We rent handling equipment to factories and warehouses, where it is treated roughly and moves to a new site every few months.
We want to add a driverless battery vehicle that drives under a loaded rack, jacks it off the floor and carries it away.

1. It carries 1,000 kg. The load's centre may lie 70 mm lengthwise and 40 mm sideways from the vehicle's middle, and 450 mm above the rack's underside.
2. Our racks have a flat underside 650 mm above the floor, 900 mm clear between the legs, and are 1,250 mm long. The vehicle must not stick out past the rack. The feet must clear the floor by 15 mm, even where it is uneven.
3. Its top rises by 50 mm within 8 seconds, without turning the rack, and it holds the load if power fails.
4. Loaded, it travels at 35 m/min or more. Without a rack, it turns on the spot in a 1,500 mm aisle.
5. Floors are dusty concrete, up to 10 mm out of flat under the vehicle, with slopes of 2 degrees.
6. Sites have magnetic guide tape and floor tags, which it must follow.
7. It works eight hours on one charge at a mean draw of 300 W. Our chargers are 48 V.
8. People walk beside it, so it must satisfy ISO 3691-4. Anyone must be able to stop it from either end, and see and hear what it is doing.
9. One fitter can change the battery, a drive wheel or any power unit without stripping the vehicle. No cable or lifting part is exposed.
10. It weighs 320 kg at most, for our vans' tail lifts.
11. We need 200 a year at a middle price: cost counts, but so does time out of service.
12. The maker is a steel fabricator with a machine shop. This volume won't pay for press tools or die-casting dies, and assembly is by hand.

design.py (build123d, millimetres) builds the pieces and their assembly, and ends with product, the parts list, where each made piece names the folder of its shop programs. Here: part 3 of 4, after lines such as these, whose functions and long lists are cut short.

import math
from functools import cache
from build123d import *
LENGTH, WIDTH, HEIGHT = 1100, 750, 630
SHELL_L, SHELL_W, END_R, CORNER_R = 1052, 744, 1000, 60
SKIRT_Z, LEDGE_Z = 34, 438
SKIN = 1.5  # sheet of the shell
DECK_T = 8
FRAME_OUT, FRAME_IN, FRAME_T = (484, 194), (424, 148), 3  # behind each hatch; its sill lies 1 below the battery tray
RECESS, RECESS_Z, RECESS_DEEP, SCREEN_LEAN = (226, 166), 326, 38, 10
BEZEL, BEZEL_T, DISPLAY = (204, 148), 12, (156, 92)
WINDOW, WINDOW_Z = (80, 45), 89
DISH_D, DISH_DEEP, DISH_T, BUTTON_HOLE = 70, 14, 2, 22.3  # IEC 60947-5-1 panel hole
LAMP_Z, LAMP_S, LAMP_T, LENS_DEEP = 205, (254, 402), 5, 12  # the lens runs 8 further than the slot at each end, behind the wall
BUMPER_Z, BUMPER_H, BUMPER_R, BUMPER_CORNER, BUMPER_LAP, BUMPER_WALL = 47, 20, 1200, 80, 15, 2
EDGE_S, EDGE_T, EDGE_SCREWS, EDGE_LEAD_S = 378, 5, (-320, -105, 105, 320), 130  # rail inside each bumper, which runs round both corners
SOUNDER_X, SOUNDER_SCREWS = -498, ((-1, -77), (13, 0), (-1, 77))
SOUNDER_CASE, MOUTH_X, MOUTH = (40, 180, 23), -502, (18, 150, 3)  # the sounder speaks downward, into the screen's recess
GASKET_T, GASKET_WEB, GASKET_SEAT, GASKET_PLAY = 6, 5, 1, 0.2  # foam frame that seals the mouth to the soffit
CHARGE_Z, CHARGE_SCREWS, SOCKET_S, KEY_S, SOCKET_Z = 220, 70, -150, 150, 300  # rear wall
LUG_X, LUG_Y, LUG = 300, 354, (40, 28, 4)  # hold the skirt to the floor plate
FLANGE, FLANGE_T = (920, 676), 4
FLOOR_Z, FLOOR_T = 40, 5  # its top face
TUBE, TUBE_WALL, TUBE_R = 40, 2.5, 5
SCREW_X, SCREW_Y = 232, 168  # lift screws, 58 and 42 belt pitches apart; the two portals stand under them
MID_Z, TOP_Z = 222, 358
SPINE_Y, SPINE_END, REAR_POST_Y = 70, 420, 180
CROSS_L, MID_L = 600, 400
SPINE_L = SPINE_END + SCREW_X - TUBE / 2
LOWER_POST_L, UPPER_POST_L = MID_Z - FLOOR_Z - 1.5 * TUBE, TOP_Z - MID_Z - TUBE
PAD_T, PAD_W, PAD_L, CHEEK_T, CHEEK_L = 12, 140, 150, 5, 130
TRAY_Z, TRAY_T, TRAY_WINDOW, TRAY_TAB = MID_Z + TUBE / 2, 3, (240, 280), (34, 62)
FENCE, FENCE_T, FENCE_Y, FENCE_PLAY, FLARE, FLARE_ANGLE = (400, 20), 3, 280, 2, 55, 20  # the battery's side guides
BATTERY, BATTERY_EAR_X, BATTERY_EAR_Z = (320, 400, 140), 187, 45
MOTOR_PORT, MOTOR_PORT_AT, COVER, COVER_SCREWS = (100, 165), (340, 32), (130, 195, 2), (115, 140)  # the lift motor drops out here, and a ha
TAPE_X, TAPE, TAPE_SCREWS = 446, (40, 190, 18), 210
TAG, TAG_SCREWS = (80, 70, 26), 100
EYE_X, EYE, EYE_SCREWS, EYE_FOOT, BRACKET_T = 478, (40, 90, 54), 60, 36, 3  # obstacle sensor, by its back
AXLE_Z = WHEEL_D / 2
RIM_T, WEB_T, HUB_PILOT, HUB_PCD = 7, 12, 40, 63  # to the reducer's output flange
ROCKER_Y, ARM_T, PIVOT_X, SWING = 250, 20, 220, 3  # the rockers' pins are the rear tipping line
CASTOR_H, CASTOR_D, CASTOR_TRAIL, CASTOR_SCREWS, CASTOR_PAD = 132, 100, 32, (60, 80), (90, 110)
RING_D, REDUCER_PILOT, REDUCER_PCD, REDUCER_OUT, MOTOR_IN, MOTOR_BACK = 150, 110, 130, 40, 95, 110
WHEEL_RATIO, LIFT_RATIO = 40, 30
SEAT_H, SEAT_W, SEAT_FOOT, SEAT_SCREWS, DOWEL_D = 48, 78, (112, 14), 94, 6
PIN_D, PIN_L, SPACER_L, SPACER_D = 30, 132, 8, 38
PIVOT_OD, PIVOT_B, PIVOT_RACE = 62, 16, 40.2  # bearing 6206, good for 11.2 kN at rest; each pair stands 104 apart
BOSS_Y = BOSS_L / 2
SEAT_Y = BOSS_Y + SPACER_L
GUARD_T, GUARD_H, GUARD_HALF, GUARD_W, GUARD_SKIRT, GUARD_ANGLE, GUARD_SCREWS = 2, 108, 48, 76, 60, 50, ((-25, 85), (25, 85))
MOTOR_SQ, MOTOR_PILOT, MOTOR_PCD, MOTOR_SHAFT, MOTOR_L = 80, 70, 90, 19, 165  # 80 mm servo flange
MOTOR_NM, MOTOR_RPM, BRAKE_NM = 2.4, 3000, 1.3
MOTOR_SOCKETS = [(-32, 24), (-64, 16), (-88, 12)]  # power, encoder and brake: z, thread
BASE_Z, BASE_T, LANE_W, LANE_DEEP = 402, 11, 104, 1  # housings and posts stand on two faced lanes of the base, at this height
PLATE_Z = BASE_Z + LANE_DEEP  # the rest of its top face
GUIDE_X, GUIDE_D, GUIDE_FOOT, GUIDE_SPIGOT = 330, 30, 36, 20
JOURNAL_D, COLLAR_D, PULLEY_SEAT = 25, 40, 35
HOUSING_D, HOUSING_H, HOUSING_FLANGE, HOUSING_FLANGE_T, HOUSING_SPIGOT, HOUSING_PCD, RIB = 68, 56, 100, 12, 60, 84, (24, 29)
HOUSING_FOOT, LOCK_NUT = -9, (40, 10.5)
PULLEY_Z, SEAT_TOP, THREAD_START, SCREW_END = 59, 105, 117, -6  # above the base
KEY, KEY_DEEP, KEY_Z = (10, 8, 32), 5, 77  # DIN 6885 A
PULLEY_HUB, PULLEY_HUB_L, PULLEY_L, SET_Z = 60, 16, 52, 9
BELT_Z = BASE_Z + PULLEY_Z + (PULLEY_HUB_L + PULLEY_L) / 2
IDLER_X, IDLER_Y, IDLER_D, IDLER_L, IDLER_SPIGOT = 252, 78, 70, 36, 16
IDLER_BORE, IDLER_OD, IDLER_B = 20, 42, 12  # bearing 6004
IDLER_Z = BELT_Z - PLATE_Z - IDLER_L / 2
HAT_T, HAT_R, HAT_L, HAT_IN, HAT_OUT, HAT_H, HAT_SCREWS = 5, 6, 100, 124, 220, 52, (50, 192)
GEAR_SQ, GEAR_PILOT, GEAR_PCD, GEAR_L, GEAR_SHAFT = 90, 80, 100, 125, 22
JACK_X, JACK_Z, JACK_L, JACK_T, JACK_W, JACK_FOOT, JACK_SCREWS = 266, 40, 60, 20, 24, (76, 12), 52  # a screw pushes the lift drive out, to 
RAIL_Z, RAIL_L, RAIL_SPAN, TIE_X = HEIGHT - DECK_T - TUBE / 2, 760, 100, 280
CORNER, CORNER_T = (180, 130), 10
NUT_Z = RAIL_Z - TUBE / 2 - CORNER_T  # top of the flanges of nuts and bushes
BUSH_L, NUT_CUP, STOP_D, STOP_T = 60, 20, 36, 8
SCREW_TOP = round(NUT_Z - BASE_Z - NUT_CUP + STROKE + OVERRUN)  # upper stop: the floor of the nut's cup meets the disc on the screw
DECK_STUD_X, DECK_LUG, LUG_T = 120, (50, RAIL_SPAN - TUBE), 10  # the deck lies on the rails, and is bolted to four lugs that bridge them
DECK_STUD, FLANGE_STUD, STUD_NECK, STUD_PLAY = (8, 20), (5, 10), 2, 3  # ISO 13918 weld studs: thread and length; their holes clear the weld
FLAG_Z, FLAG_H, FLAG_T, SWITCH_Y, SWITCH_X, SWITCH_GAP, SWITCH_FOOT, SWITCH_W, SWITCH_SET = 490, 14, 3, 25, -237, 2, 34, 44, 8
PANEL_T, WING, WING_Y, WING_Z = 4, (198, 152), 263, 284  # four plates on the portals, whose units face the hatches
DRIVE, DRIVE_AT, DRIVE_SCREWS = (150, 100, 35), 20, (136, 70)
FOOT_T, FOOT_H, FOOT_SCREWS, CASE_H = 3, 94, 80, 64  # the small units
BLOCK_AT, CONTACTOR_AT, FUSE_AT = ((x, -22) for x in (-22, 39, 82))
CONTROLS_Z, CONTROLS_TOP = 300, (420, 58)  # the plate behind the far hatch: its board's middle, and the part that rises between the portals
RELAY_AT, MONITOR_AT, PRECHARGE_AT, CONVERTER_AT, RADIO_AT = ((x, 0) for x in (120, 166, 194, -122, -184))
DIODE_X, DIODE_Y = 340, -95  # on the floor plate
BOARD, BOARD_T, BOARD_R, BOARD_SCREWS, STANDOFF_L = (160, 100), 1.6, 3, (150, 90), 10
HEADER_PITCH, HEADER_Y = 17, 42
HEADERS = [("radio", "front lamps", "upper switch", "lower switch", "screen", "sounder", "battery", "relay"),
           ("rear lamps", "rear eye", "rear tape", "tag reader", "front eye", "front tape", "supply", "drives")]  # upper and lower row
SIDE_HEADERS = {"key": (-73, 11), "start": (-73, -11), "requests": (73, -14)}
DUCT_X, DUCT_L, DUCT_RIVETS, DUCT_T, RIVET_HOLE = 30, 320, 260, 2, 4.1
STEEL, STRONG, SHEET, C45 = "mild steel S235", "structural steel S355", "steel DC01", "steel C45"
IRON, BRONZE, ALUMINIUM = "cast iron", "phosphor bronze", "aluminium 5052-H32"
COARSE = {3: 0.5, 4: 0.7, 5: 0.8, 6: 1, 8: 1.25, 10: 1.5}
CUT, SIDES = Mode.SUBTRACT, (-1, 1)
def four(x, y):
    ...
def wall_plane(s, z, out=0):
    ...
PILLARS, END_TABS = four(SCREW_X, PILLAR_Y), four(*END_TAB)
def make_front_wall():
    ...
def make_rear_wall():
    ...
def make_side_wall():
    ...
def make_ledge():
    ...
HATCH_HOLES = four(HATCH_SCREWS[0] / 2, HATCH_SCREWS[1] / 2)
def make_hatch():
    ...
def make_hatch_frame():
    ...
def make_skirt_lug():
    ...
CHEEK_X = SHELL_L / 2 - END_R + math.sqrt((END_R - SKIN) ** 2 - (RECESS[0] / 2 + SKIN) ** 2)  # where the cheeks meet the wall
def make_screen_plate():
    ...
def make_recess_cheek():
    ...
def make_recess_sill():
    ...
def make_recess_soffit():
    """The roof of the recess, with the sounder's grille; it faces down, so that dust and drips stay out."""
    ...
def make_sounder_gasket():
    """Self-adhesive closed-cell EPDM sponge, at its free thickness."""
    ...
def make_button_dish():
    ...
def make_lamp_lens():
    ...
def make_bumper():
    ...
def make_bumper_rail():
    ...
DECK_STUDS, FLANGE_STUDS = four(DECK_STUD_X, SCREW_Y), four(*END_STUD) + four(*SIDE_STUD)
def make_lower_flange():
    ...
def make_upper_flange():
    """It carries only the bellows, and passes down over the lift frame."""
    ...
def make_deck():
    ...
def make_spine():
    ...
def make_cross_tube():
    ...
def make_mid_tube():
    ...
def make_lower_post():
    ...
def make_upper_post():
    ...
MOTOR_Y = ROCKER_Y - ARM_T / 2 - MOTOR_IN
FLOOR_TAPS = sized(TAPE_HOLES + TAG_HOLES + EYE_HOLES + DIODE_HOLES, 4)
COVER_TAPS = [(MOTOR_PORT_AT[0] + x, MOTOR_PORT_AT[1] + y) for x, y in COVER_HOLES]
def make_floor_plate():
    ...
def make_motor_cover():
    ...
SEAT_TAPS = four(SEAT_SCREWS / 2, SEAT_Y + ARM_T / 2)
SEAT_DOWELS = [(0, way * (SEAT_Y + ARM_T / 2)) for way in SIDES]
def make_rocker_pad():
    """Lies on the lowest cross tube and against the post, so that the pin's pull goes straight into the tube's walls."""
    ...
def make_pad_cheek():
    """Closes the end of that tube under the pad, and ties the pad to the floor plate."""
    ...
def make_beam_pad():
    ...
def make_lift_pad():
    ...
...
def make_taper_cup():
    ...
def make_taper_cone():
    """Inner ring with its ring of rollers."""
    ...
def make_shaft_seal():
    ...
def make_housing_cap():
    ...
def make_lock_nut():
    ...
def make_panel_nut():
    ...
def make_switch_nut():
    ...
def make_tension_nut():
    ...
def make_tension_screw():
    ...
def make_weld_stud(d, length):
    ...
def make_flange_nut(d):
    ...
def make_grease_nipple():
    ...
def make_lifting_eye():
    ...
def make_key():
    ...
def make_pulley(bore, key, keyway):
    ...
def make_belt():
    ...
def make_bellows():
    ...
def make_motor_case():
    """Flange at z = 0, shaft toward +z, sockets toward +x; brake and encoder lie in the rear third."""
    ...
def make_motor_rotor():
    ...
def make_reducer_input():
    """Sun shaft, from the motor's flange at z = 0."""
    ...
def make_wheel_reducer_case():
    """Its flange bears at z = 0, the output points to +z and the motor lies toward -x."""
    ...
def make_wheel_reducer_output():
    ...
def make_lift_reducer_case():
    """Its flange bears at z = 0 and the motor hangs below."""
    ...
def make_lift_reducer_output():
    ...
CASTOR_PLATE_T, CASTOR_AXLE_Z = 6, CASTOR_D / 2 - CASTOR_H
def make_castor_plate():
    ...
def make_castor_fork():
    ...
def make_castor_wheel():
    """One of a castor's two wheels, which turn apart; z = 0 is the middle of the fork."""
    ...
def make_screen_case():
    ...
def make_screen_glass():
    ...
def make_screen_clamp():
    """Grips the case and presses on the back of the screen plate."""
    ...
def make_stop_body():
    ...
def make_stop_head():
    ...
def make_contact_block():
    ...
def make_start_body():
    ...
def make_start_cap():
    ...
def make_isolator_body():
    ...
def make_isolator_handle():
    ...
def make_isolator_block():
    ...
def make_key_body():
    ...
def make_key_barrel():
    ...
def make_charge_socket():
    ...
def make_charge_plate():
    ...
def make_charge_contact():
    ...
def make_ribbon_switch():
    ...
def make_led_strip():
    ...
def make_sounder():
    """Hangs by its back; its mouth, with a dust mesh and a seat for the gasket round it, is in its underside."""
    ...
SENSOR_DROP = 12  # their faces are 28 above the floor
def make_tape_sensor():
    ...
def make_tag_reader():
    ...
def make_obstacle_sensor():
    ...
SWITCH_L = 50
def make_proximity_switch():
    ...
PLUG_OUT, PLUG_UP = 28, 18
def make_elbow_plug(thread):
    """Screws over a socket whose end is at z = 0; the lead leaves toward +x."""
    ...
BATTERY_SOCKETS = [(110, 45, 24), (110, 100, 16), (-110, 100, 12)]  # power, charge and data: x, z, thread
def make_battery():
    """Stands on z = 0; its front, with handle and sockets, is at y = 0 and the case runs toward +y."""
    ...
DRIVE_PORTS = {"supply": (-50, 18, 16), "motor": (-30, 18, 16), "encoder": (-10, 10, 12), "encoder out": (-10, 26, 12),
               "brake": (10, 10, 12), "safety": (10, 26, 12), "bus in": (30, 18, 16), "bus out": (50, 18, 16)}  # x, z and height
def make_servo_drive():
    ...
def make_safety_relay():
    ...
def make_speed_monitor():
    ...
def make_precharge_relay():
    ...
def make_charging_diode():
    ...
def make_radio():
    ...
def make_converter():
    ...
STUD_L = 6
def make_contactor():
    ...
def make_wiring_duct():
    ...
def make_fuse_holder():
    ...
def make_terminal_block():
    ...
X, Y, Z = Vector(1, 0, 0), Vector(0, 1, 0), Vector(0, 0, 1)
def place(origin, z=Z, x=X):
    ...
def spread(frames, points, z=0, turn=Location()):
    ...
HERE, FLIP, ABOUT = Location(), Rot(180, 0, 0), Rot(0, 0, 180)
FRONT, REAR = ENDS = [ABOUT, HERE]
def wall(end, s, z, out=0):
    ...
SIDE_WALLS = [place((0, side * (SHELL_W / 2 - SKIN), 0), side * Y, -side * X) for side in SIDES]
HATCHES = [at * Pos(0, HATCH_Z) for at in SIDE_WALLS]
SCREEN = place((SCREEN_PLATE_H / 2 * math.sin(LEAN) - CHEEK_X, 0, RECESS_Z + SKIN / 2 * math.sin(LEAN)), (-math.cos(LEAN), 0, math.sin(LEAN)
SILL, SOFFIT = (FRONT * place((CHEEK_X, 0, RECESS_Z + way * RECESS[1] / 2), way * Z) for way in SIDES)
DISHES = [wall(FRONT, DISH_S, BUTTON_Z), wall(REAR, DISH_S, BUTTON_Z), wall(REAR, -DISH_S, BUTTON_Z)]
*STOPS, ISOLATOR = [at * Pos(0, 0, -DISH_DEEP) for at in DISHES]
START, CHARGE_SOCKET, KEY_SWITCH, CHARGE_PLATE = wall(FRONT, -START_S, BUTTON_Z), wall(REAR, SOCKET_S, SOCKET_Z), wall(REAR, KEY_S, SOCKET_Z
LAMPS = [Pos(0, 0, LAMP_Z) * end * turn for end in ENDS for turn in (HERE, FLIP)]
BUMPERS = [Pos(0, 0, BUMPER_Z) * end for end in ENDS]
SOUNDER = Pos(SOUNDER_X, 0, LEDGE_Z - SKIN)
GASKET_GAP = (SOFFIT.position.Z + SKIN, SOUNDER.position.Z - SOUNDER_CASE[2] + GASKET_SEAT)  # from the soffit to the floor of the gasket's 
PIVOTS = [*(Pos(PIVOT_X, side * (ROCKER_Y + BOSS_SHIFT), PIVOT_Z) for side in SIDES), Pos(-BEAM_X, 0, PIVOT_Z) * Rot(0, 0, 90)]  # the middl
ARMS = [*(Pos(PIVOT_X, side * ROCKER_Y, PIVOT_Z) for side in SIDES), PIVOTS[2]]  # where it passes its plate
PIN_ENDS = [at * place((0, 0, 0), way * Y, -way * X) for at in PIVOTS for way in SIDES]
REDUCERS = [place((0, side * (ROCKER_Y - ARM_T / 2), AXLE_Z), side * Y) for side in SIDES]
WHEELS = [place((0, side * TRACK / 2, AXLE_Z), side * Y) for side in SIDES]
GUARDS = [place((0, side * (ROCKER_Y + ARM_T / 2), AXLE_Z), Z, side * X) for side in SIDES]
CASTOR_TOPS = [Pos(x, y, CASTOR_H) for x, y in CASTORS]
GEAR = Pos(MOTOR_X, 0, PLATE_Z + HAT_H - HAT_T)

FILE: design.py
MOTORS = [*(place((-MOTOR_BACK, side * MOTOR_Y, AXLE_Z), X, Z) for side in SIDES), GEAR * place((0, 0, -GEAR_L), Z, Y)]
MOTOR_PLUGS, ENCODER_PLUGS, BRAKE_PLUGS = ([at * place((MOTOR_SQ / 2 + 12, 0, z), X, out) for at, out in zip(MOTORS, (Y, -Y, -Y))] for z, _ in MOTOR_SOCKETS)
STATIONS, GUIDE_FEET = ([Pos(x, y, BASE_Z) * (ABOUT if y > 0 else HERE) for x, y in points] for points in (SCREWS, GUIDES))  # so that all nipples face the middle
IDLER_FEET = spread([HERE], IDLERS, PLATE_Z)
TAPERS = [at * turn for at in STATIONS for turn in (Pos(0, 0, RIB[1]), Pos(0, 0, RIB[0]) * FLIP)]
NUTS, BUSHES = ([at * Pos(0, 0, NUT_Z - BASE_Z) for at in feet] for feet in (STATIONS, GUIDE_FEET))
NIPPLES = [at * Location(NIPPLE) for at in NUTS + BUSHES]
JACK = place((JACK_X, 0, PLATE_Z), X, Y)
DRIVE_PULLEY = Pos(MOTOR_X, 0, BASE_Z + PULLEY_Z)
SWITCH_BASE = Pos(SWITCH_X, SWITCH_Y, PLATE_Z)
SWITCHES = [place((TUBE / 2 - TIE_X + FLAG_T + SWITCH_GAP, SWITCH_Y, PLATE_Z + z), -X, Y) for z in SWITCH_HEIGHTS]
BAYS = [(-1, -1), (-1, 1), (1, 1), (1, -1)]  # left drive, right drive, lift drive and fuse: end and side
WINGS = [place((end * (SCREW_X + (TUBE + PANEL_T) / 2), side * WING_Y, WING_Z), side * X, side * Y) * Pos(0, 0, -PANEL_T / 2) for end, side in BAYS]
DRIVES = [place((end * (SCREW_X + TUBE / 2), side * (WING_Y + DRIVE_AT), WING_Z), -end * X, -end * Y) for end, side in BAYS[:3]]
BLOCK, CONTACTOR, FUSE = SWITCHGEAR = [WINGS[3] * Pos(*at, PANEL_T) for at in (BLOCK_AT, CONTACTOR_AT, FUSE_AT)]
CONTROLS = place((0, MID_L / 2 + PANEL_T, CONTROLS_Z), Y, -X)
RELAY, MONITOR, PRECHARGE, CONVERTER, RADIO, CONTROL_BOARD = (CONTROLS * Pos(*at) for at in (RELAY_AT, MONITOR_AT, PRECHARGE_AT, CONVERTER_AT, RADIO_AT, (0, 0, STANDOFF_L)))
DIODE = place((DIODE_X, DIODE_Y, FLOOR_Z), Z, -Y)
PACK = Pos(0, TRAY_NEAR - TRAY_T / 2, TRAY_Z + TRAY_T)
PACK_PLUGS = [PACK * place((x, -14, z), -Y, math.copysign(1, x) * X) for x, z, _ in BATTERY_SOCKETS]
DUCTS = [Pos(DUCT_X, side * SPINE_Y, FLOOR_Z + TUBE) for side in SIDES]
DUCT_FIXINGS = spread(DUCTS, [(way * DUCT_RIVETS / 2, 0) for way in SIDES], DUCT_T)
TAPES = [end * Pos(TAPE_X, 0, FLOOR_Z) for end in ENDS]
EYES = [end * place((EYE_X, 0, WINDOW_Z), X, Y) for end in ENDS]
SENSOR_PLUGS = [*(at * place((0, 70, TAPE[2] - SENSOR_DROP + 10), Z, Y) for at in TAPES), *(at * place((0, 0, -14), -Z, Y) for at in EYES), place((0, 0, FLOOR_Z + TAG[2] - SENSOR_DROP + 10), Z, X)]


def port(at, where=(0, 0, 0), way=Z):
    """Where a lead leaves a unit, and which way."""
    start = (at * Pos(where)).position
    return start, (at * Pos(where) * Pos(way)).position - start


def outlet(plug, beside=0):
    return port(plug, (PLUG_OUT, beside, PLUG_UP), X)


def terminal(unit, along, row, deep=18):
    return port(unit, (along, row * CASE_H / 2, deep), row * Y)


def stud(way, deep=22):
    return port(CONTACTOR, (12 * way, CASE_H / 2 + STUD_L, deep), Y)


def drive_port(k, name):
    x, z, _ = DRIVE_PORTS[name]
    return port(DRIVES[k], (x, -DRIVE[1] / 2 - 10, z), -Y)


HEADER_AT = {name: ((k - (len(row) - 1) / 2) * HEADER_PITCH, way * HEADER_Y) for row, way in zip(HEADERS, (1, -1)) for k, name in enumerate(row)} | SIDE_HEADERS


def header(name):
    return port(CONTROL_BOARD, (*HEADER_AT[name], BOARD_T))


def contacts(button, block=0):
    return port(button, (5 * block, 0, -47), -Z)


def lamp_lead(k, along):
    return port(LAMPS[k] * Location(wall_plane(LAMP_S[0] + along, 0, -LENS_DEEP - 3)), way=-Z)


def edge_lead(end):
    return port(wall(end, EDGE_LEAD_S, BUMPER_Z, EDGE_T), way=-Z)


def bent(d, start, corners, end):
    """Points and directions along a lead that is laid round its corners at 3.5 diameters. The first and last corner are distances out from its ends."""
    line = [start[0], start[0] + start[1] * corners[0], *map(Vector, corners[1:-1]), end[0] + end[1] * corners[-1], end[0]]
    points = [(line[0], start[1])]
    for before, corner, after in zip(line, line[1:], line[2:]):
        into, out = (corner - before).normalized(), (after - corner).normalized()
        setback = 3.5 * d * math.tan(math.radians(into.get_angle(out)) / 2)
        points += [(corner - into * setback, into), (corner + out * setback, out)]
    return [*points, (line[-1], -end[1])]


def copies(places, part):
    return [at * part for at in places]


if __name__ == "__main__":
    assembly = Compound(children=[
        Pos(0, 0, FLOOR_Z - FLOOR_T) * make_floor_plate(),  # Floor plate-1
        *copies([place((SPINE_L / 2 - SPINE_END, side * SPINE_Y, FLOOR_Z + TUBE / 2), -Y) for side in SIDES], make_spine()),  # Spine
        *copies([place((x, 0, z), Z, Y) for x, z in ((SCREW_X, FLOOR_Z + TUBE / 2), (-SCREW_X, TOP_Z), (SCREW_X, TOP_Z))], make_cross_tube()),  # Cross tube
        *copies([place((x, y, FLOOR_Z + TUBE + LOWER_POST_L / 2), Y, Z) for x, y in POSTS], make_lower_post()),  # Lower post
        *copies([end * place((SCREW_X, 0, MID_Z), Z, -Y) for end in ENDS], make_mid_tube()),  # Mid tube
        *copies([place((x, y, (MID_Z + TOP_Z) / 2), math.copysign(1, -x) * Y, Z) for x, y in POSTS], make_upper_post()),  # Upper post
        *copies(WINGS[:3], make_drive_plate()),  # Drive plate
        WINGS[3] * make_fuse_plate(),  # Fuse plate-1
        CONTROLS * make_control_plate(),  # Control plate-1
        *copies([at * Pos(0, 0, -SEAT_H - PAD_T) for at in PIVOTS[:2]], make_rocker_pad()),  # Rocker pad
        *copies([place((PIVOT_X, side * CROSS_L / 2, FLOOR_Z + TUBE / 2), side * Y) for side in SIDES], make_pad_cheek()),  # Pad cheek
        PIVOTS[2] * Pos(0, 0, -SEAT_H - PAD_T) * make_beam_pad(),  # Beam pad-1
        *copies(spread([HERE], SCREWS, TOP_Z + TUBE / 2), make_lift_pad()),  # Lift pad
        *copies(spread([HERE], PILLARS, LEDGE_Z - SKIN), make_shell_pillar()),  # Shell pillar
        Pos(0, 0, TRAY_Z) * make_battery_tray(),  # Battery tray-1
        *copies([place((side * FENCE_X, -FENCE_Y, TRAY_Z + TRAY_T + FENCE[1] / 2), side * Z, side * X) for side in SIDES], make_battery_guide()),  # Battery guide
        *copies([place((side * BATTERY_EAR_X, TRAY_NEAR + TRAY_T / 2, TRAY_Z + BATTERY_EAR_Z), Y) for side in SIDES], make_clinch_nut(6)),  # Tray nut
        *copies(spread(PIVOTS, SEAT_DOWELS, -SEAT_H - 10), make_dowel()),  # Seat dowel
        *copies([at * Pos(0, 0, -SEAT_H) for at in ARMS], make_swing_buffer()),  # Swing buffer
        *copies([place((0, side * ROCKER_Y, AXLE_Z), -Y) for side in SIDES], make_rocker()),  # Rocker
        *copies([PIN_ENDS[0], PIN_ENDS[3]], make_rocker_hub()),  # Rocker hub
        PIN_ENDS[4] * make_castor_beam(),  # Castor beam-1
        PIN_ENDS[4] * make_beam_hub(),  # Beam hub-1
        *copies(PIN_ENDS[::2], make_pivot_pin()),  # Pivot pin
        *copies([at * Pos(0, 0, BOSS_Y) for at in PIN_ENDS[1::2]], make_pivot_spacer()),  # Pivot spacer
        *copies([at * Pos(0, 0, SEAT_Y) for at in PIN_ENDS], make_bearing_seat()),  # Bearing seat
        *copies([at * Pos(0, 0, SEAT_Y) for at in PIN_ENDS], make_race(PIN_D, PIVOT_RACE, PIVOT_B)),  # Pivot bearing inner
        *copies([at * Pos(0, 0, SEAT_Y) for at in PIN_ENDS], make_race(PIVOT_RACE + 0.2, PIVOT_OD, PIVOT_B)),  # Pivot bearing outer
        *copies([at * Pos(0, 0, z) for at in PIN_ENDS[::2] for z in PIN_CLIPS[::-1]], make_circlip(PIN_GROOVE, 5, 3.5, PIN_CLIP_T)),  # Pivot circlip
        *copies(spread(PIVOTS, SEAT_TAPS, SEAT_FOOT[1] - SEAT_H), make_cap_screw(8, 25)),  # Seat screw
        *copies(CASTOR_TOPS, make_castor_pad()),  # Castor pad
        *copies(CASTOR_TOPS, make_castor_plate()),  # Castor plate
        *copies(CASTOR_TOPS, make_castor_fork()),  # Castor fork
        *copies([at * place((CASTOR_TRAIL, 0, CASTOR_AXLE_Z), way * Y) for at in CASTOR_TOPS for way in SIDES], make_castor_wheel()),  # Castor wheel
        *copies(spread(CASTOR_TOPS, CASTOR_HOLES, -CASTOR_PLATE_T, FLIP), make_cap_screw(10, 20)),  # Castor screw
        *copies(REDUCERS, make_wheel_reducer_case()),  # Wheel reducer case
        *copies(REDUCERS, make_wheel_reducer_output()),  # Wheel reducer output
        *copies(MOTORS[:2], make_reducer_input()),  # Wheel reducer input
        *copies(spread(REDUCERS, REDUCER_HOLES, ARM_T), make_cap_screw(6, 30)),  # Wheel reducer screw
        *copies(MOTORS, make_motor_case()),  # Motor case
        *copies(MOTORS, make_motor_rotor()),  # Motor rotor
        *copies(spread(MOTORS, MOTOR_HOLES, -10, FLIP), make_cap_screw(6, 20)),  # Motor screw
        *copies(MOTOR_PLUGS, make_elbow_plug(24)),  # Motor plug
        *copies(ENCODER_PLUGS, make_elbow_plug(16)),  # Encoder plug
        *copies(BRAKE_PLUGS, make_elbow_plug(12)),  # Brake plug
        *copies(WHEELS, make_wheel_hub()),  # Wheel hub
        *copies(WHEELS, make_wheel_tread()),  # Wheel tread
        *copies(spread(WHEELS, HUB_HOLES, WEB_Z + WEB_T), make_cap_screw(6, 25)),  # Wheel screw
        *copies(GUARDS, make_wheel_guard()),  # Wheel guard
        *copies([at * place((x, -ARM_T - GUARD_T, z), -Y) for at in GUARDS for x, z in GUARD_SCREWS], make_cap_screw(5, 12)),  # Guard screw
        Pos(0, 0, BASE_Z) * make_lift_base(),  # Lift base-1
        *copies(spread([HERE], BASE_FIXINGS, PLATE_Z), make_cap_screw(8, 20)),  # Base screw
        *copies(spread([HERE], LIFTING_EYES, BASE_Z), make_lifting_eye()),  # Lifting eye
        *copies(STATIONS, make_screw_housing()),  # Screw housing
        *copies(spread(STATIONS, HOUSING_HOLES, HOUSING_FLANGE_T), make_cap_screw(8, 20)),  # Housing screw
        *copies(TAPERS, make_taper_cup()),  # Taper bearing cup
        *copies(TAPERS, make_taper_cone()),  # Taper bearing cone

        *copies([at * Pos(0, 0, HOUSING_H - 8) for at in STATIONS], make_shaft_seal()),  # Shaft seal
        *copies([at * Pos(0, 0, HOUSING_FOOT) for at in STATIONS], make_housing_cap()),  # Housing cap
        *copies(STATIONS, make_lift_screw()),  # Lift screw
        *copies([at * Pos(0, 0, LOCK_Z) for at in STATIONS], make_lock_nut()),  # Lock nut
        *copies([at * place((PULLEY_SEAT / 2 - KEY_DEEP, 0, KEY_Z), X, Z) for at in STATIONS], make_key()),  # Pulley key
        *copies([at * Pos(0, 0, PULLEY_Z) for at in STATIONS], make_pulley(PULLEY_SEAT, KEY[0], 3.3)),  # Screw pulley
        DRIVE_PULLEY * make_pulley(GEAR_SHAFT, 6, 2.8),  # Drive pulley-1
        *copies([*(at * place((PULLEY_SEAT / 2 - KEY_DEEP + KEY[1] + 10, 0, PULLEY_Z + SET_Z), X, Z) for at in STATIONS), DRIVE_PULLEY * place((GEAR_SHAFT / 2 + 12.5, 0, SET_Z), X, Z)], make_set_screw()),  # Set screw
        Pos(0, 0, BELT_Z) * make_belt(),  # Belt-1
        *copies(IDLER_FEET, make_idler_axle()),  # Idler axle
        *copies([at * Pos(0, 0, IDLER_Z) for at in IDLER_FEET], make_idler()),  # Idler
        *copies([at * Pos(0, 0, IDLER_Z + z) for at in IDLER_FEET for z in (0, IDLER_L - IDLER_B)], make_race(IDLER_BORE, 27, IDLER_B)),  # Idler bearing inner
        *copies([at * Pos(0, 0, IDLER_Z + z) for at in IDLER_FEET for z in (0, IDLER_L - IDLER_B)], make_race(27.2, IDLER_OD, IDLER_B)),  # Idler bearing outer
        *copies([at * Pos(0, 0, IDLER_Z + IDLER_L) for at in IDLER_FEET], make_circlip(AXLE_GROOVE, 4, 2.6, CLIP_T)),  # Idler circlip
        *copies([at * Pos(0, 0, IDLER_Z + IDLER_B) for at in IDLER_FEET], make_idler_spacer()),  # Idler spacer
        *copies(GUIDE_FEET, make_guide_post()),  # Guide post
        *copies(spread([HERE], GUIDES + IDLERS, BASE_Z - BASE_T, FLIP), make_ring(*WASHER)),  # Post washer
        *copies(spread([HERE], GUIDES + IDLERS, BASE_Z - BASE_T - WASHER[2], FLIP), make_button_screw(10, 20)),  # Post screw
        *copies([at * Pos(0, 0, SCREW_TOP) for at in STATIONS], make_stop_disc()),  # Stop disc
        *copies([at * Pos(0, 0, SCREW_TOP + STOP_T - 0.14) for at in STATIONS], make_countersunk_screw(8, 25)),  # Stop screw
        Pos(MOTOR_X, 0, PLATE_Z) * make_motor_bracket(),  # Motor bracket-1
        *copies(spread([Pos(MOTOR_SEAT_X, 0, PLATE_Z)], HAT_HOLES, HAT_T), make_ring(8.4, 16, 1.6)),  # Bracket washer
        *copies(spread([Pos(MOTOR_SEAT_X, 0, PLATE_Z)], HAT_HOLES, HAT_T + 1.6), make_cap_screw(8, 16)),  # Bracket screw
        JACK * make_tension_block(),  # Tension block-1
        *copies(spread([HERE], JACK_FIXINGS, PLATE_Z + JACK_FOOT[1]), make_cap_screw(8, 20)),  # Tension block screw
        place((MOTOR_X - GEAR_SQ / 2 - JACK_L, 0, PLATE_Z + JACK_Z), -X, Y) * make_tension_screw(),  # Tension screw-1
        place((JACK_X - JACK_T / 2, 0, PLATE_Z + JACK_Z), -X, Y) * make_tension_nut(),  # Tension nut-1
        GEAR * make_lift_reducer_case(),  # Lift reducer case-1
        GEAR * make_lift_reducer_output(),  # Lift reducer output-1
        MOTORS[2] * make_reducer_input(),  # Lift reducer input-1
        *copies(spread([GEAR], GEAR_HOLES, HAT_T), make_cap_screw(6, 16)),  # Lift reducer screw
        SWITCH_BASE * make_switch_bracket(),  # Switch bracket-1
        *copies(spread([SWITCH_BASE], SWITCH_BRACKET[3], BRACKET_T), make_cap_screw(5, 12)),  # Switch bracket screw
        *copies(SWITCHES, make_proximity_switch()),  # Proximity switch
        *copies([SWITCH_BASE * place((x, 0, z), X, Y) for z in SWITCH_HEIGHTS for x in (0, -BRACKET_T - 6)], make_switch_nut()),  # Switch nut
        *copies(NUTS, make_lift_nut()),  # Lift nut
        *copies(BUSHES, make_guide_bush()),  # Guide bush
        *copies(NIPPLES, make_grease_nipple()),  # Grease nipple
        *copies(spread([HERE], four((SCREW_X + GUIDE_X) / 2, SCREW_Y), NUT_Z), make_corner_plate()),  # Corner plate
        *copies(spread(NUTS + BUSHES, NUT_HOLES, CORNER_T), make_cap_screw(6, 20)),  # Sleeve screw
        *copies([Pos(0, side * SCREW_Y + way * RAIL_SPAN / 2, RAIL_Z) for side in SIDES for way in SIDES], make_lift_rail()),  # Lift rail
        *copies([end * place((TIE_X, 0, RAIL_Z), Z, -Y) for end in ENDS], make_lift_tie()),  # Lift tie
        place((TUBE / 2 - TIE_X, SWITCH_Y, FLAG_Z), X, Y) * make_switch_flag(),  # Switch flag-1
        *copies(spread([HERE], DECK_STUDS, HEIGHT - DECK_T - LUG_T), make_deck_lug()),  # Deck lug
        Pos(0, 0, HEIGHT - DECK_T) * make_deck(),  # Deck-1
        *copies(spread([HERE], DECK_STUDS, HEIGHT - DECK_T, FLIP), make_weld_stud(*DECK_STUD)),  # Deck stud
        *copies(spread([HERE], DECK_STUDS, HEIGHT - DECK_T - LUG_T, FLIP), make_flange_nut(DECK_STUD[0])),  # Deck nut
        *copies(spread([HERE], FLANGE_STUDS, HEIGHT - DECK_T, FLIP), make_weld_stud(*FLANGE_STUD)),  # Flange stud
        *copies(spread([HERE], FLANGE_STUDS, HEIGHT - DECK_T - FLANGE_T, FLIP), make_flange_nut(FLANGE_STUD[0])),  # Flange nut
        Pos(0, 0, LEDGE_Z + FLANGE_T) * make_bellows(),  # Bellows-1
        Pos(0, 0, LEDGE_Z) * make_lower_flange(),  # Lower flange-1
        Pos(0, 0, HEIGHT - DECK_T - FLANGE_T) * make_upper_flange(),  # Upper flange-1
        *copies(spread([HERE], PILLARS + END_TABS, LEDGE_Z + FLANGE_T), make_cap_screw(5, 12)),  # Lower flange screw
        FRONT * Pos(0, 0, SKIRT_Z) * make_front_wall(),  # Front wall-1
        REAR * Pos(0, 0, SKIRT_Z) * make_rear_wall(),  # Rear wall-1
        *copies([at * Pos(0, SKIRT_Z) for at in SIDE_WALLS], make_side_wall()),  # Side wall
        Pos(0, 0, LEDGE_Z - SKIN) * make_ledge(),  # Ledge-1
        *copies(spread([HERE], END_TABS, LEDGE_Z - SKIN, FLIP), make_clinch_nut(5)),  # Ledge nut
        *copies([at * Pos(0, 0, -FRAME_T) for at in HATCHES], make_hatch_frame()),  # Hatch frame
        *copies(spread(HATCHES, HATCH_HOLES, -FRAME_T, FLIP), make_clinch_nut(5)),  # Hatch nut
        *copies(HATCHES, make_hatch()),  # Hatch
        *copies(spread(HATCHES, HATCH_HOLES, SKIN), make_button_screw(5, 8)),  # Hatch screw
        *copies([place((x, math.copysign(SHELL_W / 2 - SKIN - LUG[1] / 2, y), FLOOR_Z), Z, math.copysign(1, y) * X) for x, y in four(LUG_X, LUG_Y)], make_skirt_lug()),  # Skirt lug
        *copies(spread([HERE], four(LUG_X, LUG_Y), FLOOR_Z + LUG[2]), make_clinch_nut(5)),  # Skirt nut
        *copies(spread([HERE], four(LUG_X, LUG_Y), FLOOR_Z - FLOOR_T, FLIP), make_button_screw(5, 12)),  # Skirt screw
        Pos(*MOTOR_PORT_AT, FLOOR_Z - FLOOR_T - COVER[2]) * make_motor_cover(),  # Motor cover-1
        *copies(spread([HERE], COVER_TAPS, FLOOR_Z - FLOOR_T - COVER[2], FLIP), make_button_screw(5, 8)),  # Cover screw
        SCREEN * Pos(0, 0, -SKIN) * make_screen_plate(),  # Screen plate-1
        *copies([place((RECESS_DEEP / 2 - CHEEK_X, side * RECESS[0] / 2, RECESS_Z), side * Y) for side in SIDES], make_recess_cheek()),  # Recess cheek
        SILL * make_recess_sill(),  # Recess sill-1
        SOFFIT * make_recess_soffit(),  # Recess soffit-1
        *copies(DISHES, make_button_dish()),  # Button dish
        SCREEN * make_screen_case(),  # Screen case-1
        SCREEN * Pos(0, 0, BEZEL_T - 2) * make_screen_glass(),  # Screen glass-1
        SCREEN * Pos(0, 0, -SKIN) * make_screen_clamp(),  # Screen clamp-1
        *copies(STOPS, make_stop_body()),  # Stop button body
        *copies(STOPS, make_stop_head()),  # Stop button head
        *copies(STOPS, make_contact_block()),  # Stop button contacts
        START * make_start_body(),  # Start button body-1
        START * make_start_cap(),  # Start button cap-1
        START * make_contact_block(),  # Start button contacts-1
        ISOLATOR * make_isolator_body(),  # Isolator body-1
        ISOLATOR * make_isolator_handle(),  # Isolator handle-1
        ISOLATOR * make_isolator_block(),  # Isolator contacts-1
        CHARGE_SOCKET * make_charge_socket(),  # Charging socket-1
        KEY_SWITCH * make_key_body(),  # Key switch body-1
        KEY_SWITCH * make_key_barrel(),  # Key switch barrel-1
        KEY_SWITCH * make_contact_block(),  # Key switch contacts-1
        *copies([*(at * Pos(0, 0, -DISH_T) for at in (*STOPS, ISOLATOR)), *(at * Pos(0, 0, -SKIN - 0.1) for at in (START, CHARGE_SOCKET, KEY_SWITCH))], make_panel_nut()),  # Panel nut
        CHARGE_PLATE * make_charge_plate(),  # Charging plate-1
        *copies(spread([CHARGE_PLATE], [(0, -26), (0, 26)], 12), make_charge_contact()),  # Charging contact
        *copies(spread([CHARGE_PLATE], [(0, way * CHARGE_SCREWS / 2) for way in SIDES], -SKIN, FLIP), make_cap_screw(5, 12)),  # Charging plate screw
        *copies(LAMPS, make_lamp_lens()),  # Lamp lens
        *copies(LAMPS, make_led_strip()),  # LED strip
        SOUNDER * make_sounder(),  # Sounder-1
        Pos(MOUTH_X, 0, (sum(GASKET_GAP) - GASKET_T) / 2) * make_sounder_gasket(),  # Sounder gasket-1
        *copies(spread([SOUNDER], SOUNDER_SCREWS, SKIN), make_button_screw(3, 8)),  # Sounder screw
        *copies(BUMPERS, make_bumper()),  # Bumper
        *copies(BUMPERS, make_bumper_rail()),  # Bumper rail
        *copies(BUMPERS, make_ribbon_switch()),  # Ribbon switch
        *copies([wall(end, s, BUMPER_Z, -SKIN) * FLIP for end in ENDS for s in EDGE_SCREWS], make_cap_screw(4, 6)),  # Bumper screw
        *copies([wall(end, EDGE_LEAD_S, BUMPER_Z) for end in ENDS], make_cable_bush()),  # Cable bush
        *copies(TAPES, make_tape_sensor()),  # Tape sensor
        Pos(0, 0, FLOOR_Z) * make_tag_reader(),  # Tag reader-1
        *copies([end * Pos(EYE_X, 0, FLOOR_Z) for end in ENDS], make_sensor_bracket()),  # Sensor bracket
        *copies(spread([HERE], FLOOR_TAPS, FLOOR_Z + FOOT_T), make_cap_screw(4, 8)),  # Floor screw
        *copies(EYES, make_obstacle_sensor()),  # Obstacle sensor
        *copies(spread(EYES, [(way * EYE_SCREWS / 2, 0) for way in SIDES], -BRACKET_T, FLIP), make_cap_screw(4, 12)),  # Obstacle sensor screw
        *copies([*SENSOR_PLUGS, PACK_PLUGS[2]], make_elbow_plug(12)),  # Sensor plug
        *copies(DRIVES, make_servo_drive()),  # Servo drive
        RELAY * make_safety_relay(),  # Safety relay-1
        MONITOR * make_speed_monitor(),  # Speed monitor-1
        PRECHARGE * make_precharge_relay(),  # Precharge relay-1
        DIODE * make_charging_diode(),  # Charging diode-1
        RADIO * make_radio(),  # Radio-1
        CONVERTER * make_converter(),  # Converter-1
        CONTACTOR * make_contactor(),  # Contactor-1
        FUSE * make_fuse_holder(),  # Fuse holder-1
        BLOCK * make_terminal_block(),  # Terminal block-1
        *copies(spread(DRIVES, DRIVE_HOLES, FOOT_T) + spread(SWITCHGEAR, foot_holes((0, 0)), FOOT_T) + spread([CONTROLS], UNIT_TAPS, FOOT_T), make_cap_screw(4, 8)),  # Unit screw
        *copies(spread([CONTROLS], BOARD_HOLES), make_standoff()),  # Standoff
        CONTROL_BOARD * make_control_board(),  # Control board-1
        *copies(spread([CONTROL_BOARD], BOARD_HOLES, BOARD_T), make_cap_screw(3, 6)),  # Board screw
        *copies(DUCTS, make_wiring_duct()),  # Wiring duct
        *copies(DUCT_FIXINGS, make_rivet_body()),  # Duct rivet body
        *copies(DUCT_FIXINGS, make_rivet_mandrel()),  # Duct rivet mandrel
        PACK * make_battery(),  # Battery-1
        *copies([PACK * place((side * BATTERY_EAR_X, -FOOT_T, BATTERY_EAR_Z - TRAY_T), -Y) for side in SIDES], make_cap_screw(6, 10)),  # Battery screw
        PACK_PLUGS[0] * make_elbow_plug(24),  # Battery plug-1
        PACK_PLUGS[1] * make_elbow_plug(16),  # Charging plug-1
    ])

    def some(name, *numbers):
        return [f"{name}-{k}" for k in numbers]

    def lot(name, size, k=0):
        """The k-th lot of copies of one piece."""
        return some(name, *range(k * size + 1, (k + 1) * size + 1))

    def pairs(how, first, second):
        count = max(len(first), len(second))
        return [[first[k * len(first) // count], second[k * len(second) // count], how] for k in range(count)]

    def put(names, way=Z, travel=60, **more):
        return {"put": [names] if isinstance(names, str) else names, "from": [round(v, 5) for v in way], "travel": travel, **more}

    def carry(names, *moves):
        return {"put": [names] if isinstance(names, str) else names, "path": [list(move) for move in moves]}

    def first(*names):
        return {"put": list(names)}

    def facing(at):
        return Plane(at).z_dir

    def point(at, x=0, y=0, z=0):
        return [round(v, 3) for v in (at * Pos(x, y, z)).position]

    def made(name, material, finish, **more):
        return {name: {"folder": name.lower().replace(" ", "_"), "material": material, "finish": finish, **more}}

    def bought(name, material, finish, grams, threads=(), **more):
        return {"bought": name, "material": material, "finish": finish, "grams": grams, **({"threads": list(threads)} if threads else {}), **more}

    def thread(male, d, start, end, pitch=None):
        return {"male": male, "d": d, "pitch": pitch or COARSE[d], "from": list(start), "to": list(end)}

    def tapped(d, places, z0, z1):
        return [thread(False, d, (x, y, z0), (x, y, z1)) for x, y in places]

    def plug_thread(d):
        return [thread(False, d, (0, 0, 0), (0, 0, -8), 1)]

    YELLOW, BLACK, GREY, ZINC = "#ecec0c paint", "black paint", "#4a4d52 paint", "zinc steel"
    SERVO = f"servo motor 48 V 750 W, 80 mm flange, 3000 rpm, with 24 V spring brake of {BRAKE_NM} N m and SIL 2 sin/cos encoder"
    WHEEL_REDUCER, LIFT_REDUCER = "right-angle planetary reducer 40:1, flange output, size 110, sealed", "planetary reducer 30:1, size 90, keyed shaft, sealed"
    CASTOR = "twin-wheel swivel castor 100 mm, two free wheels, polyurethane, 500 kg"
    TAPER, BALL = "taper roller bearing 30205, 25 x 52 x 16.25", "deep groove ball bearing 6206-2RS, 30 x 62 x 16"
    STOP, GO = "emergency stop button 22 mm, 38 mm head, twist release, 2 NC", "industrial push button 22 mm, momentary, guarded, 2 NO"
    TOUCH, CUTOFF, BRUSH = "touch screen 7 inch, 24 V 6 W, RS-485, with panel clamp", "battery isolator switch 22 mm, 48 V 100 A", "charging brush plate, 2 poles, 48 V 35 A"
    RIVET, KEYED = "blind rivet 4 x 8, dome, aluminium, grip 3 to 5", "key-operated mode switch 22 mm, three positions, 4 NO, key free in the middle one"
    NECK, COLLAR = [thread(True, 22, (0, 0, -0.5), (0, 0, -13), 1.5)], [thread(False, 22, (0, 0, -9), (0, 0, -13), 1.5)]

    pieces = {}
    for names, material, finish in [
        (["Floor plate", "Spine", "Cross tube", "Lower post", "Mid tube", "Upper post", "Rocker pad", "Pad cheek", "Beam pad", "Lift pad", "Shell pillar", "Battery tray", "Battery guide", "Drive plate", "Fuse plate", "Control plate"], STEEL, GREY),
        (["Rocker", "Castor beam", "Rocker hub", "Beam hub"], STRONG, GREY), (["Castor pad", "Corner plate", "Lift rail", "Lift tie", "Switch flag", "Deck lug"], STEEL, GREY),
        (["Bearing seat", "Lift base", "Motor bracket", "Tension block", "Switch bracket", "Sensor bracket", "Wheel guard", "Bumper rail", "Motor cover"], STEEL, ZINC),
        (["Pivot pin", "Pivot spacer", "Screw housing", "Idler axle", "Idler", "Idler spacer", "Stop disc"], C45, "blackened steel"), (["Wheel hub"], IRON, "phosphated cast iron"), (["Lift screw"], C45, "steel"), (["Guide post"], C45, "ground steel"),
        (["Lift nut", "Guide bush"], BRONZE, "bronze"), (["Deck"], STRONG, "#77787a paint"),
        (["Front wall", "Rear wall", "Side wall", "Ledge", "Hatch", "Screen plate", "Recess cheek", "Recess sill", "Recess soffit"], SHEET, YELLOW), (["Hatch frame", "Skirt lug", "Button dish"], STEEL, YELLOW),
        (["Lower flange", "Upper flange"], ALUMINIUM, BLACK),
        (["Lamp lens"], "acrylic", "#1414b4 plastic"), (["Bumper"], "rubber EPDM", "black rubber"), (["Swing buffer"], "rubber NR", "black rubber"), (["Sounder gasket"], "foam", "black rubber"),
        (["Wheel tread"], "rubber PU", "#d8541e plastic"), (["Control board"], "FR4", "green plastic"),
    ]:
        for name in names:
            pieces.update(made(name, material, finish))
    for standard, names in {  # screws are of class 10.9, and go in with medium threadlocker, but for those of the hatches and the battery
        "ISO4762 M3x6": ["Board screw"], "ISO4762 M4x6": ["Bumper screw"], "ISO4762 M4x8": ["Floor screw", "Unit screw"], "ISO4762 M4x12": ["Obstacle sensor screw"],
        "ISO4762 M5x12": ["Guard screw", "Switch bracket screw", "Lower flange screw", "Charging plate screw"],
        "ISO4762 M6x10": ["Battery screw"], "ISO4762 M6x16": ["Lift reducer screw"], "ISO4762 M6x20": ["Motor screw", "Sleeve screw"], "ISO4762 M6x25": ["Wheel screw"],
        "ISO4762 M6x30": ["Wheel reducer screw"], "ISO4762 M8x16": ["Bracket screw"], "ISO4762 M8x20": ["Base screw", "Housing screw", "Tension block screw"], "ISO4762 M8x25": ["Seat screw"],
        "ISO4762 M10x20": ["Castor screw"], "ISO4017 M8x60": ["Tension screw"], "ISO4032 M8": ["Tension nut"], "ISO7380 M5x8": ["Cover screw"], "ISO7380 M5x12": ["Skirt screw"], "ISO7380 M10x20": ["Post screw"],
        "ISO10642 M8x25": ["Stop screw"], "ISO4026 M6x10": ["Set screw"], "ISO7089 M8": ["Bracket washer"], "ISO2338 6x16": ["Seat dowel"],
        "ISO4035 M12x1": ["Switch nut"], "CLINCH M5": ["Ledge nut", "Hatch nut", "Skirt nut"], "CLINCH M6": ["Tray nut"],
        "BEARING 6004": ["Idler bearing inner", "Idler bearing outer"],
    }.items():
        pieces.update({name: {"bought": standard} for name in names})
    pieces.update({
        "Hatch screw": {"bought": "ISO7380 M5x8", "finish": YELLOW}, "Sounder screw": {"bought": "ISO7380 M3x8", "finish": YELLOW},
        "Post washer": bought("hardened clamping washer DIN 6340 M10, 10.5 x 28 x 4", C45, "blackened steel", 16),
        **{name: bought(f"weld stud M{d} x {length}, ISO 13918 PT, steel 4.8, copper plated", STEEL, "copper plated steel", grams, [thread(True, d, (0, 0, STUD_NECK), (0, 0, length))])
           for name, (d, length), grams in (("Deck stud", DECK_STUD, 6.5), ("Flange stud", FLANGE_STUD, 1.4))},
        "Deck nut": bought("flange nut M8, smooth, class 8, zinc plated, DIN 6923", "steel, class 8", ZINC, 7.86, tapped(8, [(0, 0)], 0, 8)),
        "Flange nut": bought("flange nut M5, smooth, class 8, zinc plated, DIN 6923", "steel, class 8", ZINC, 1.9, tapped(5, [(0, 0)], 0, 5)),
        "Lifting eye": bought("lifting eye bolt M10 x 17 to DIN 580, 230 kg", "forged steel C15E", ZINC, 93, [thread(True, 10, (0, 0, -17), (0, 0, 0))]),
        "Grease nipple": bought("straight cone grease nipple M6 x 1 to DIN 71412", "steel", ZINC, 3.1, [thread(True, 6, (0, 0, -5.5), (0, 0, 0))]),
        "Duct rivet body": bought(RIVET, "aluminium AlMg3.5", "aluminium", 0.33, set=True), "Duct rivet mandrel": bought(RIVET, "mild steel", ZINC, 0.37),
        "Standoff": bought("male-female hexagon standoff M3 x 10 + 6, 5.5 across flats, brass", "brass", "brass", 2.23, [thread(True, 3, (0, 0, -0.75), (0, 0, -6)), *tapped(3, [(0, 0)], STANDOFF_L, STANDOFF_L - 6)]),
        "Cable bush": bought("push-in cable grommet for an 8 mm hole", "rubber EPDM", "black rubber", 0.2),
        "Pivot bearing inner": bought(BALL, "bearing steel 100Cr6", "ground steel", 70), "Pivot bearing outer": bought(BALL, "bearing steel 100Cr6", "ground steel", 130),
        "Pivot circlip": bought("shaft circlip DIN 471 30 x 1.5, groove 28.6 x 1.6", "spring steel", "blackened spring steel", 3.3),
        "Idler circlip": bought("shaft circlip DIN 471 20 x 1.2, groove 19 x 1.3", "spring steel", "blackened spring steel", 1.3),
        "Taper bearing cup": bought(TAPER, "bearing steel 100Cr6", "ground steel", 50), "Taper bearing cone": bought(TAPER, "bearing steel 100Cr6", "ground steel", 100),
        "Shaft seal": bought("rotary shaft seal 40 x 52 x 7, type A, nbr", "rubber NBR", "black rubber", 11),
        "Housing cap": bought("bore end cap 52 x 7, nbr on steel", "rubber NBR", "black rubber", 18),  # the bearings are packed for life between cap and seal
        "Lock nut": bought("self-locking bearing nut GUK M25 x 1.5, with nylon ring", "steel", ZINC, 50, [thread(False, JOURNAL_D, (0, 0, 0), (0, 0, -LOCK_NUT[1]), 1.5)]),
        "Pulley key": bought("parallel key DIN6885 A 10 x 8 x 32, steel C45", C45, "bright steel", 19),
        "Screw pulley": bought("timing pulley HTD 8M, 32 teeth, 30 mm belt, bore 35, keyway, recessed face", C45, "blackened steel", 1100, [thread(False, 6, (PULLEY_SEAT / 2 + 3.3, 0, SET_Z), (PULLEY_HUB / 2, 0, SET_Z))]),
        "Drive pulley": bought("timing pulley HTD 8M, 32 teeth, 30 mm belt, bore 22, keyway, recessed face", C45, "blackened steel", 1340, [thread(False, 6, (GEAR_SHAFT / 2 + 2.8, 0, SET_Z), (PULLEY_HUB / 2, 0, SET_Z))]),
        "Belt": bought("high-torque timing belt round-tooth 8 mm, 30 wide, endless, 2160 long, 270 teeth, 1800 N working pull", "rubber", "black rubber", 310),
        "Bellows": bought("rectangular lift bellows 884 x 640, 18 pleats, heat-welded coated fabric", "fabric", "#111111 plastic", 1100),
        "Motor case": bought(SERVO, "aluminium", BLACK, 2500, [thread(True, d, (MOTOR_SQ / 2 + 12, 0, z), (MOTOR_SQ / 2 + 3, 0, z), 1) for z, d in MOTOR_SOCKETS]),
        "Motor rotor": bought(SERVO, "steel", "steel", 800),
        "Wheel reducer case": bought(WHEEL_REDUCER, "aluminium", "aluminium", 3300, tapped(6, REDUCER_HOLES, 0, -12) + [thread(False, 6, (-MOTOR_BACK, u, v - MOTOR_IN), (14 - MOTOR_BACK, u, v - MOTOR_IN)) for u, v in MOTOR_HOLES]),
        "Wheel reducer output": bought(WHEEL_REDUCER, "steel", "steel", 1800, tapped(6, HUB_HOLES, REDUCER_OUT, REDUCER_OUT - 16)),
        "Wheel reducer input": bought(WHEEL_REDUCER, "steel", "steel", 250),
        "Lift reducer case": bought(LIFT_REDUCER, "aluminium", "aluminium", 2000, tapped(6, GEAR_HOLES, 0, -14) + tapped(6, MOTOR_HOLES, -GEAR_L, 14 - GEAR_L)),
        "Lift reducer output": bought(LIFT_REDUCER, "steel", "steel", 950), "Lift reducer input": bought(LIFT_REDUCER, "steel", "steel", 250),
        "Castor plate": bought(CASTOR, "steel", ZINC, 550), "Castor fork": bought(CASTOR, "steel", ZINC, 600), "Castor wheel": bought(CASTOR, "polyurethane on iron", "#d8541e plastic", 500),
        "Motor plug": bought("keyed elbow plug M24, 4 poles, 60 A", "pa66", "black plastic", 80, plug_thread(24)), "Encoder plug": bought("keyed elbow plug M16, 12 poles, screened", "pa66", "black plastic", 35, plug_thread(16)),
        "Brake plug": bought("keyed elbow plug M12, B-coded, 4 A", "pa66", "black plastic", 15, plug_thread(12)), "Sensor plug": bought("keyed elbow plug M12, A-coded", "pa66", "black plastic", 15, plug_thread(12)),
        "Battery plug": bought("keyed elbow plug M24, 2 poles, 80 A", "pa66", "orange plastic", 70, plug_thread(24)), "Charging plug": bought("keyed elbow plug M16, 2 poles, 25 A", "pa66", "orange plastic", 35, plug_thread(16)),
        "Screen case": bought(TOUCH, "ABS", "#202124 plastic", 450), "Screen glass": bought(TOUCH, "glass", "#08a0ff plastic", 60), "Screen clamp": bought(TOUCH, "steel", ZINC, 60),
        "Stop button body": bought(STOP, "pa6", "#8c1010 plastic", 14, NECK), "Stop button head": bought(STOP, "pa6", "#d81820 plastic", 14), "Stop button contacts": bought(STOP, "pa6", "grey plastic", 28, COLLAR),
        "Start button body": bought(GO, "pa66", "#20261e plastic", 14, NECK), "Start button cap": bought(GO, "pc", "#109040 plastic", 3), "Start button contacts": bought(GO, "pa66", "grey plastic", 22, COLLAR),
        "Isolator body": bought(CUTOFF, "pa66", "black plastic", 18, NECK), "Isolator handle": bought(CUTOFF, "pa66", "black plastic", 12), "Isolator contacts": bought(CUTOFF, "pa66", "black plastic", 120, COLLAR),
        "Key switch body": bought(KEYED, "pa66", "black plastic", 18, NECK), "Key switch barrel": bought(KEYED, "brass", "chrome", 20), "Key switch contacts": bought(KEYED, "pa66", "grey plastic", 28, COLLAR),
        "Charging socket": bought("charging socket 22 mm, 2 poles, 48 V 25 A", "pa66", "black plastic", 30, NECK),
        "Panel nut": bought("panel nut M22 x 1.5", "pa6", "grey plastic", 4, [thread(False, 22, (0, 0, 0), (0, 0, -6), 1.5)]),
        "Charging plate": bought(BRUSH, "pa66", "black plastic", 130, tapped(5, [(0, way * CHARGE_SCREWS / 2) for way in SIDES], 0, 11)), "Charging contact": bought(BRUSH, "copper", "copper", 60),
        "LED strip": bought("LED strip, white, 24 V 1.5 W, self-adhesive", "silicone", "white plastic", 4),
        "Sounder": bought("voice alarm sounder 24 V 3 W", "ABS", "black plastic", 110, tapped(3, SOUNDER_SCREWS, 0, -8)),
        "Ribbon switch": bought("safety ribbon switch with 8.2 kOhm end resistor", "rubber", "yellow plastic", 40),
        "Tape sensor": bought("magnetic tape sensor, 16 points, CAN, 24 V 1.5 W", "aluminium", BLACK, 220, [thread(True, 12, (0, 70, TAPE[2] - SENSOR_DROP + 10), (0, 70, TAPE[2] - SENSOR_DROP), 1)]),
        "Tag reader": bought("RFID tag reader, RS-485, 24 V 2 W", "ABS", "blue plastic", 160, [thread(True, 12, (0, 0, TAG[2] - SENSOR_DROP + 10), (0, 0, TAG[2] - SENSOR_DROP), 1)]),
        "Obstacle sensor": bought("infrared safety obstacle sensor, self-testing, PL d, 3 m, field sets switched by two input pairs, two OSSD outputs and a warning output, 24 V 4 W", "PC", "#6a6a6c plastic", 250, [*tapped(4, [(way * EYE_SCREWS / 2, 0) for way in SIDES], 0, 10), thread(True, 12, (0, 0, -14), (0, 0, -4), 1)]),

        "Proximity switch": bought("inductive proximity sensor M12, 4 mm, PNP, 24 V", "brass", "chrome", 25, [thread(True, 12, (0, 0, 0), (0, 0, 8 - SWITCH_L), 1)]),
        "Servo drive": bought("servo drive 48 V, 20 A, 60 A peak, CANopen, 24 V logic, with quick stop, two-channel safe torque off, ready contact, brake output and encoder loop-through", "aluminium", "#30343a paint", 520),
        "Safety relay": bought("configurable safety relay 24 V 3 W, PL d, 24 inputs with two for 8.2 kOhm edges, 8 safe outputs of 2 A, 12 signal outputs, expansion port", "pa66", "yellow plastic", 400),
        "Speed monitor": bought("safe motion module for the safety relay, PL d, two sin/cos encoder inputs: limited speed, direction, stop ramp and standstill, 24 V 2 W", "pa66", "yellow plastic", 140),
        "Precharge relay": bought("precharge relay 48 V 10 A with 10 Ohm 50 W resistor, coil 24 V", "pa66", "black plastic", 140),
        "Charging diode": bought("ideal diode module, two inlets and one outlet, 60 V 40 A", "aluminium", "aluminium", 180),
        "Radio": bought("Wi-Fi serial radio with aerial, 24 V 2 W", "aluminium", BLACK, 150),
        "Converter": bought("DC-DC converter 48 V to 24 V, 150 W, fused", "aluminium", "aluminium", 320),
        "Contactor": bought("DC contactor 48 V 100 A, coil 24 V, with mirror contact", "pa66", "black plastic", 330),
        "Wiring duct": bought("slotted wiring duct 40 x 40, 320 long", "PVC", "grey plastic", 85),
        "Fuse holder": bought("fuse holder with 80 A fuse, 58 V", "pa66", "black plastic", 80),
        "Terminal block": bought("fused distribution terminal block, 3 poles, 125 A, outlets 3 x 30 A and 2 x 5 A", "pa66", "grey plastic", 240),
        "Battery": bought("lithium iron phosphate battery pack 48 V 60 Ah, with BMS protection, thermistor and fused charging port", "steel", "#2a4f8c paint", 28800,
                          [thread(True, d, (x, -14, z), (x, -4, z), 1) for x, z, d in BATTERY_SOCKETS]),
    })
    pieces["Lift screw"]["threads"] = [thread(True, JOURNAL_D, (0, 0, SCREW_END), (0, 0, LOCK_Z - 1), 1.5), *tapped(8, [(0, 0)], SCREW_TOP, SCREW_TOP - END_TAP)]

    def pivot_parts(k):
        return [f"Pivot pin-{k + 1}", f"Pivot spacer-{k + 1}", *lot("Pivot bearing inner", 2, k), *lot("Pivot circlip", 2, k)]

    def castor_parts(k):
        return [f"Castor pad-{k + 1}", f"Castor plate-{k + 1}", *lot("Castor screw", 4, k)]

    def motor_plugs(k):
        return [f"{kind} plug-{k + 1}" for kind in ("Motor", "Encoder", "Brake")]

    def turning(name, on, at, axis, **more):
        return {"name": name, "type": "hinge", "on": on, "moves": name, "at": at, "axis": list(axis), **more}

    HANDS = ["left", "right"]
    bodies = {"chassis": ["Floor plate-1"], "beam": ["Castor beam-1", "Beam hub-1", *pivot_parts(2), *castor_parts(0), *castor_parts(1)]}
    joints = [turning("beam", "chassis", point(PIVOTS[2]), X, range=[-SWING, SWING], holds_by="load")]
    stops = [{"joint": "beam", "at": way * SWING, "between": ["Castor beam-1", "Swing buffer-3"]} for way in SIDES]
    couples, drives = [], []
    for k, hand in enumerate(HANDS):
        n = k + 1
        bodies[f"{hand} rocker"] = [*(f"{name}-{n}" for name in ("Rocker", "Rocker hub", "Wheel reducer case", "Motor case", "Wheel guard")), *pivot_parts(k), *castor_parts(k + 2),
                                    *lot("Wheel reducer screw", 8, k), *lot("Motor screw", 4, k), *motor_plugs(k), *lot("Guard screw", 2, k)]
        bodies[f"{hand} wheel"] = [*(f"{name}-{n}" for name in ("Wheel hub", "Wheel tread", "Wheel reducer output")), *lot("Wheel screw", 6, k)]
        bodies[f"{hand} rotor"] = [f"Motor rotor-{n}", f"Wheel reducer input-{n}"]
        joints += [turning(f"{hand} rocker", "chassis", point(PIVOTS[k]), Y, range=[-SWING, SWING], holds_by="load"),
                   turning(f"{hand} wheel", f"{hand} rocker", point(WHEELS[k]), Y), turning(f"{hand} rotor", f"{hand} rocker", point(MOTORS[k]), X)]
        stops += [{"joint": f"{hand} rocker", "at": way * SWING, "between": [f"Rocker-{n}", f"Swing buffer-{n}"]} for way in SIDES]
        couples.append({"follows": f"{hand} rotor", "drive": f"{hand} wheel", "ratio": SIDES[k] * WHEEL_RATIO, "between": [f"Wheel reducer input-{n}", f"Wheel reducer output-{n}"], "unit": True})
        drives.append({"joint": f"{hand} wheel", "by": [f"Motor case-{n}", f"Motor rotor-{n}"], "rated": round(0.9 * MOTOR_NM * WHEEL_RATIO), "peak": 200, "speed": 382, "brake": True})  # 40 m/min; the reducer limits the peak
    for k, (at, on) in enumerate(zip(CASTOR_TOPS, ["beam", "beam", "left rocker", "right rocker"]), 1):
        bodies[f"swivel {k}"] = [f"Castor fork-{k}"]
        joints.append(turning(f"swivel {k}", on, point(at), Z))
        for n, way in enumerate(SIDES, 2 * k - 1):
            bodies[f"castor {n}"] = [f"Castor wheel-{n}"]
            joints.append(turning(f"castor {n}", f"swivel {k}", point(at, CASTOR_TRAIL, way * 20, CASTOR_AXLE_Z), Y))

    bodies["deck"] = ["Deck-1", "Upper flange-1", "Switch flag-1", *lot("Lift tie", 2), *lot("Sleeve screw", 32), *lot("Grease nipple", 8), *lot("Flange stud", 8), *lot("Flange nut", 8),
                      *(copy for name in ("Lift nut", "Guide bush", "Corner plate", "Lift rail", "Deck lug", "Deck stud", "Deck nut") for copy in lot(name, 4))]
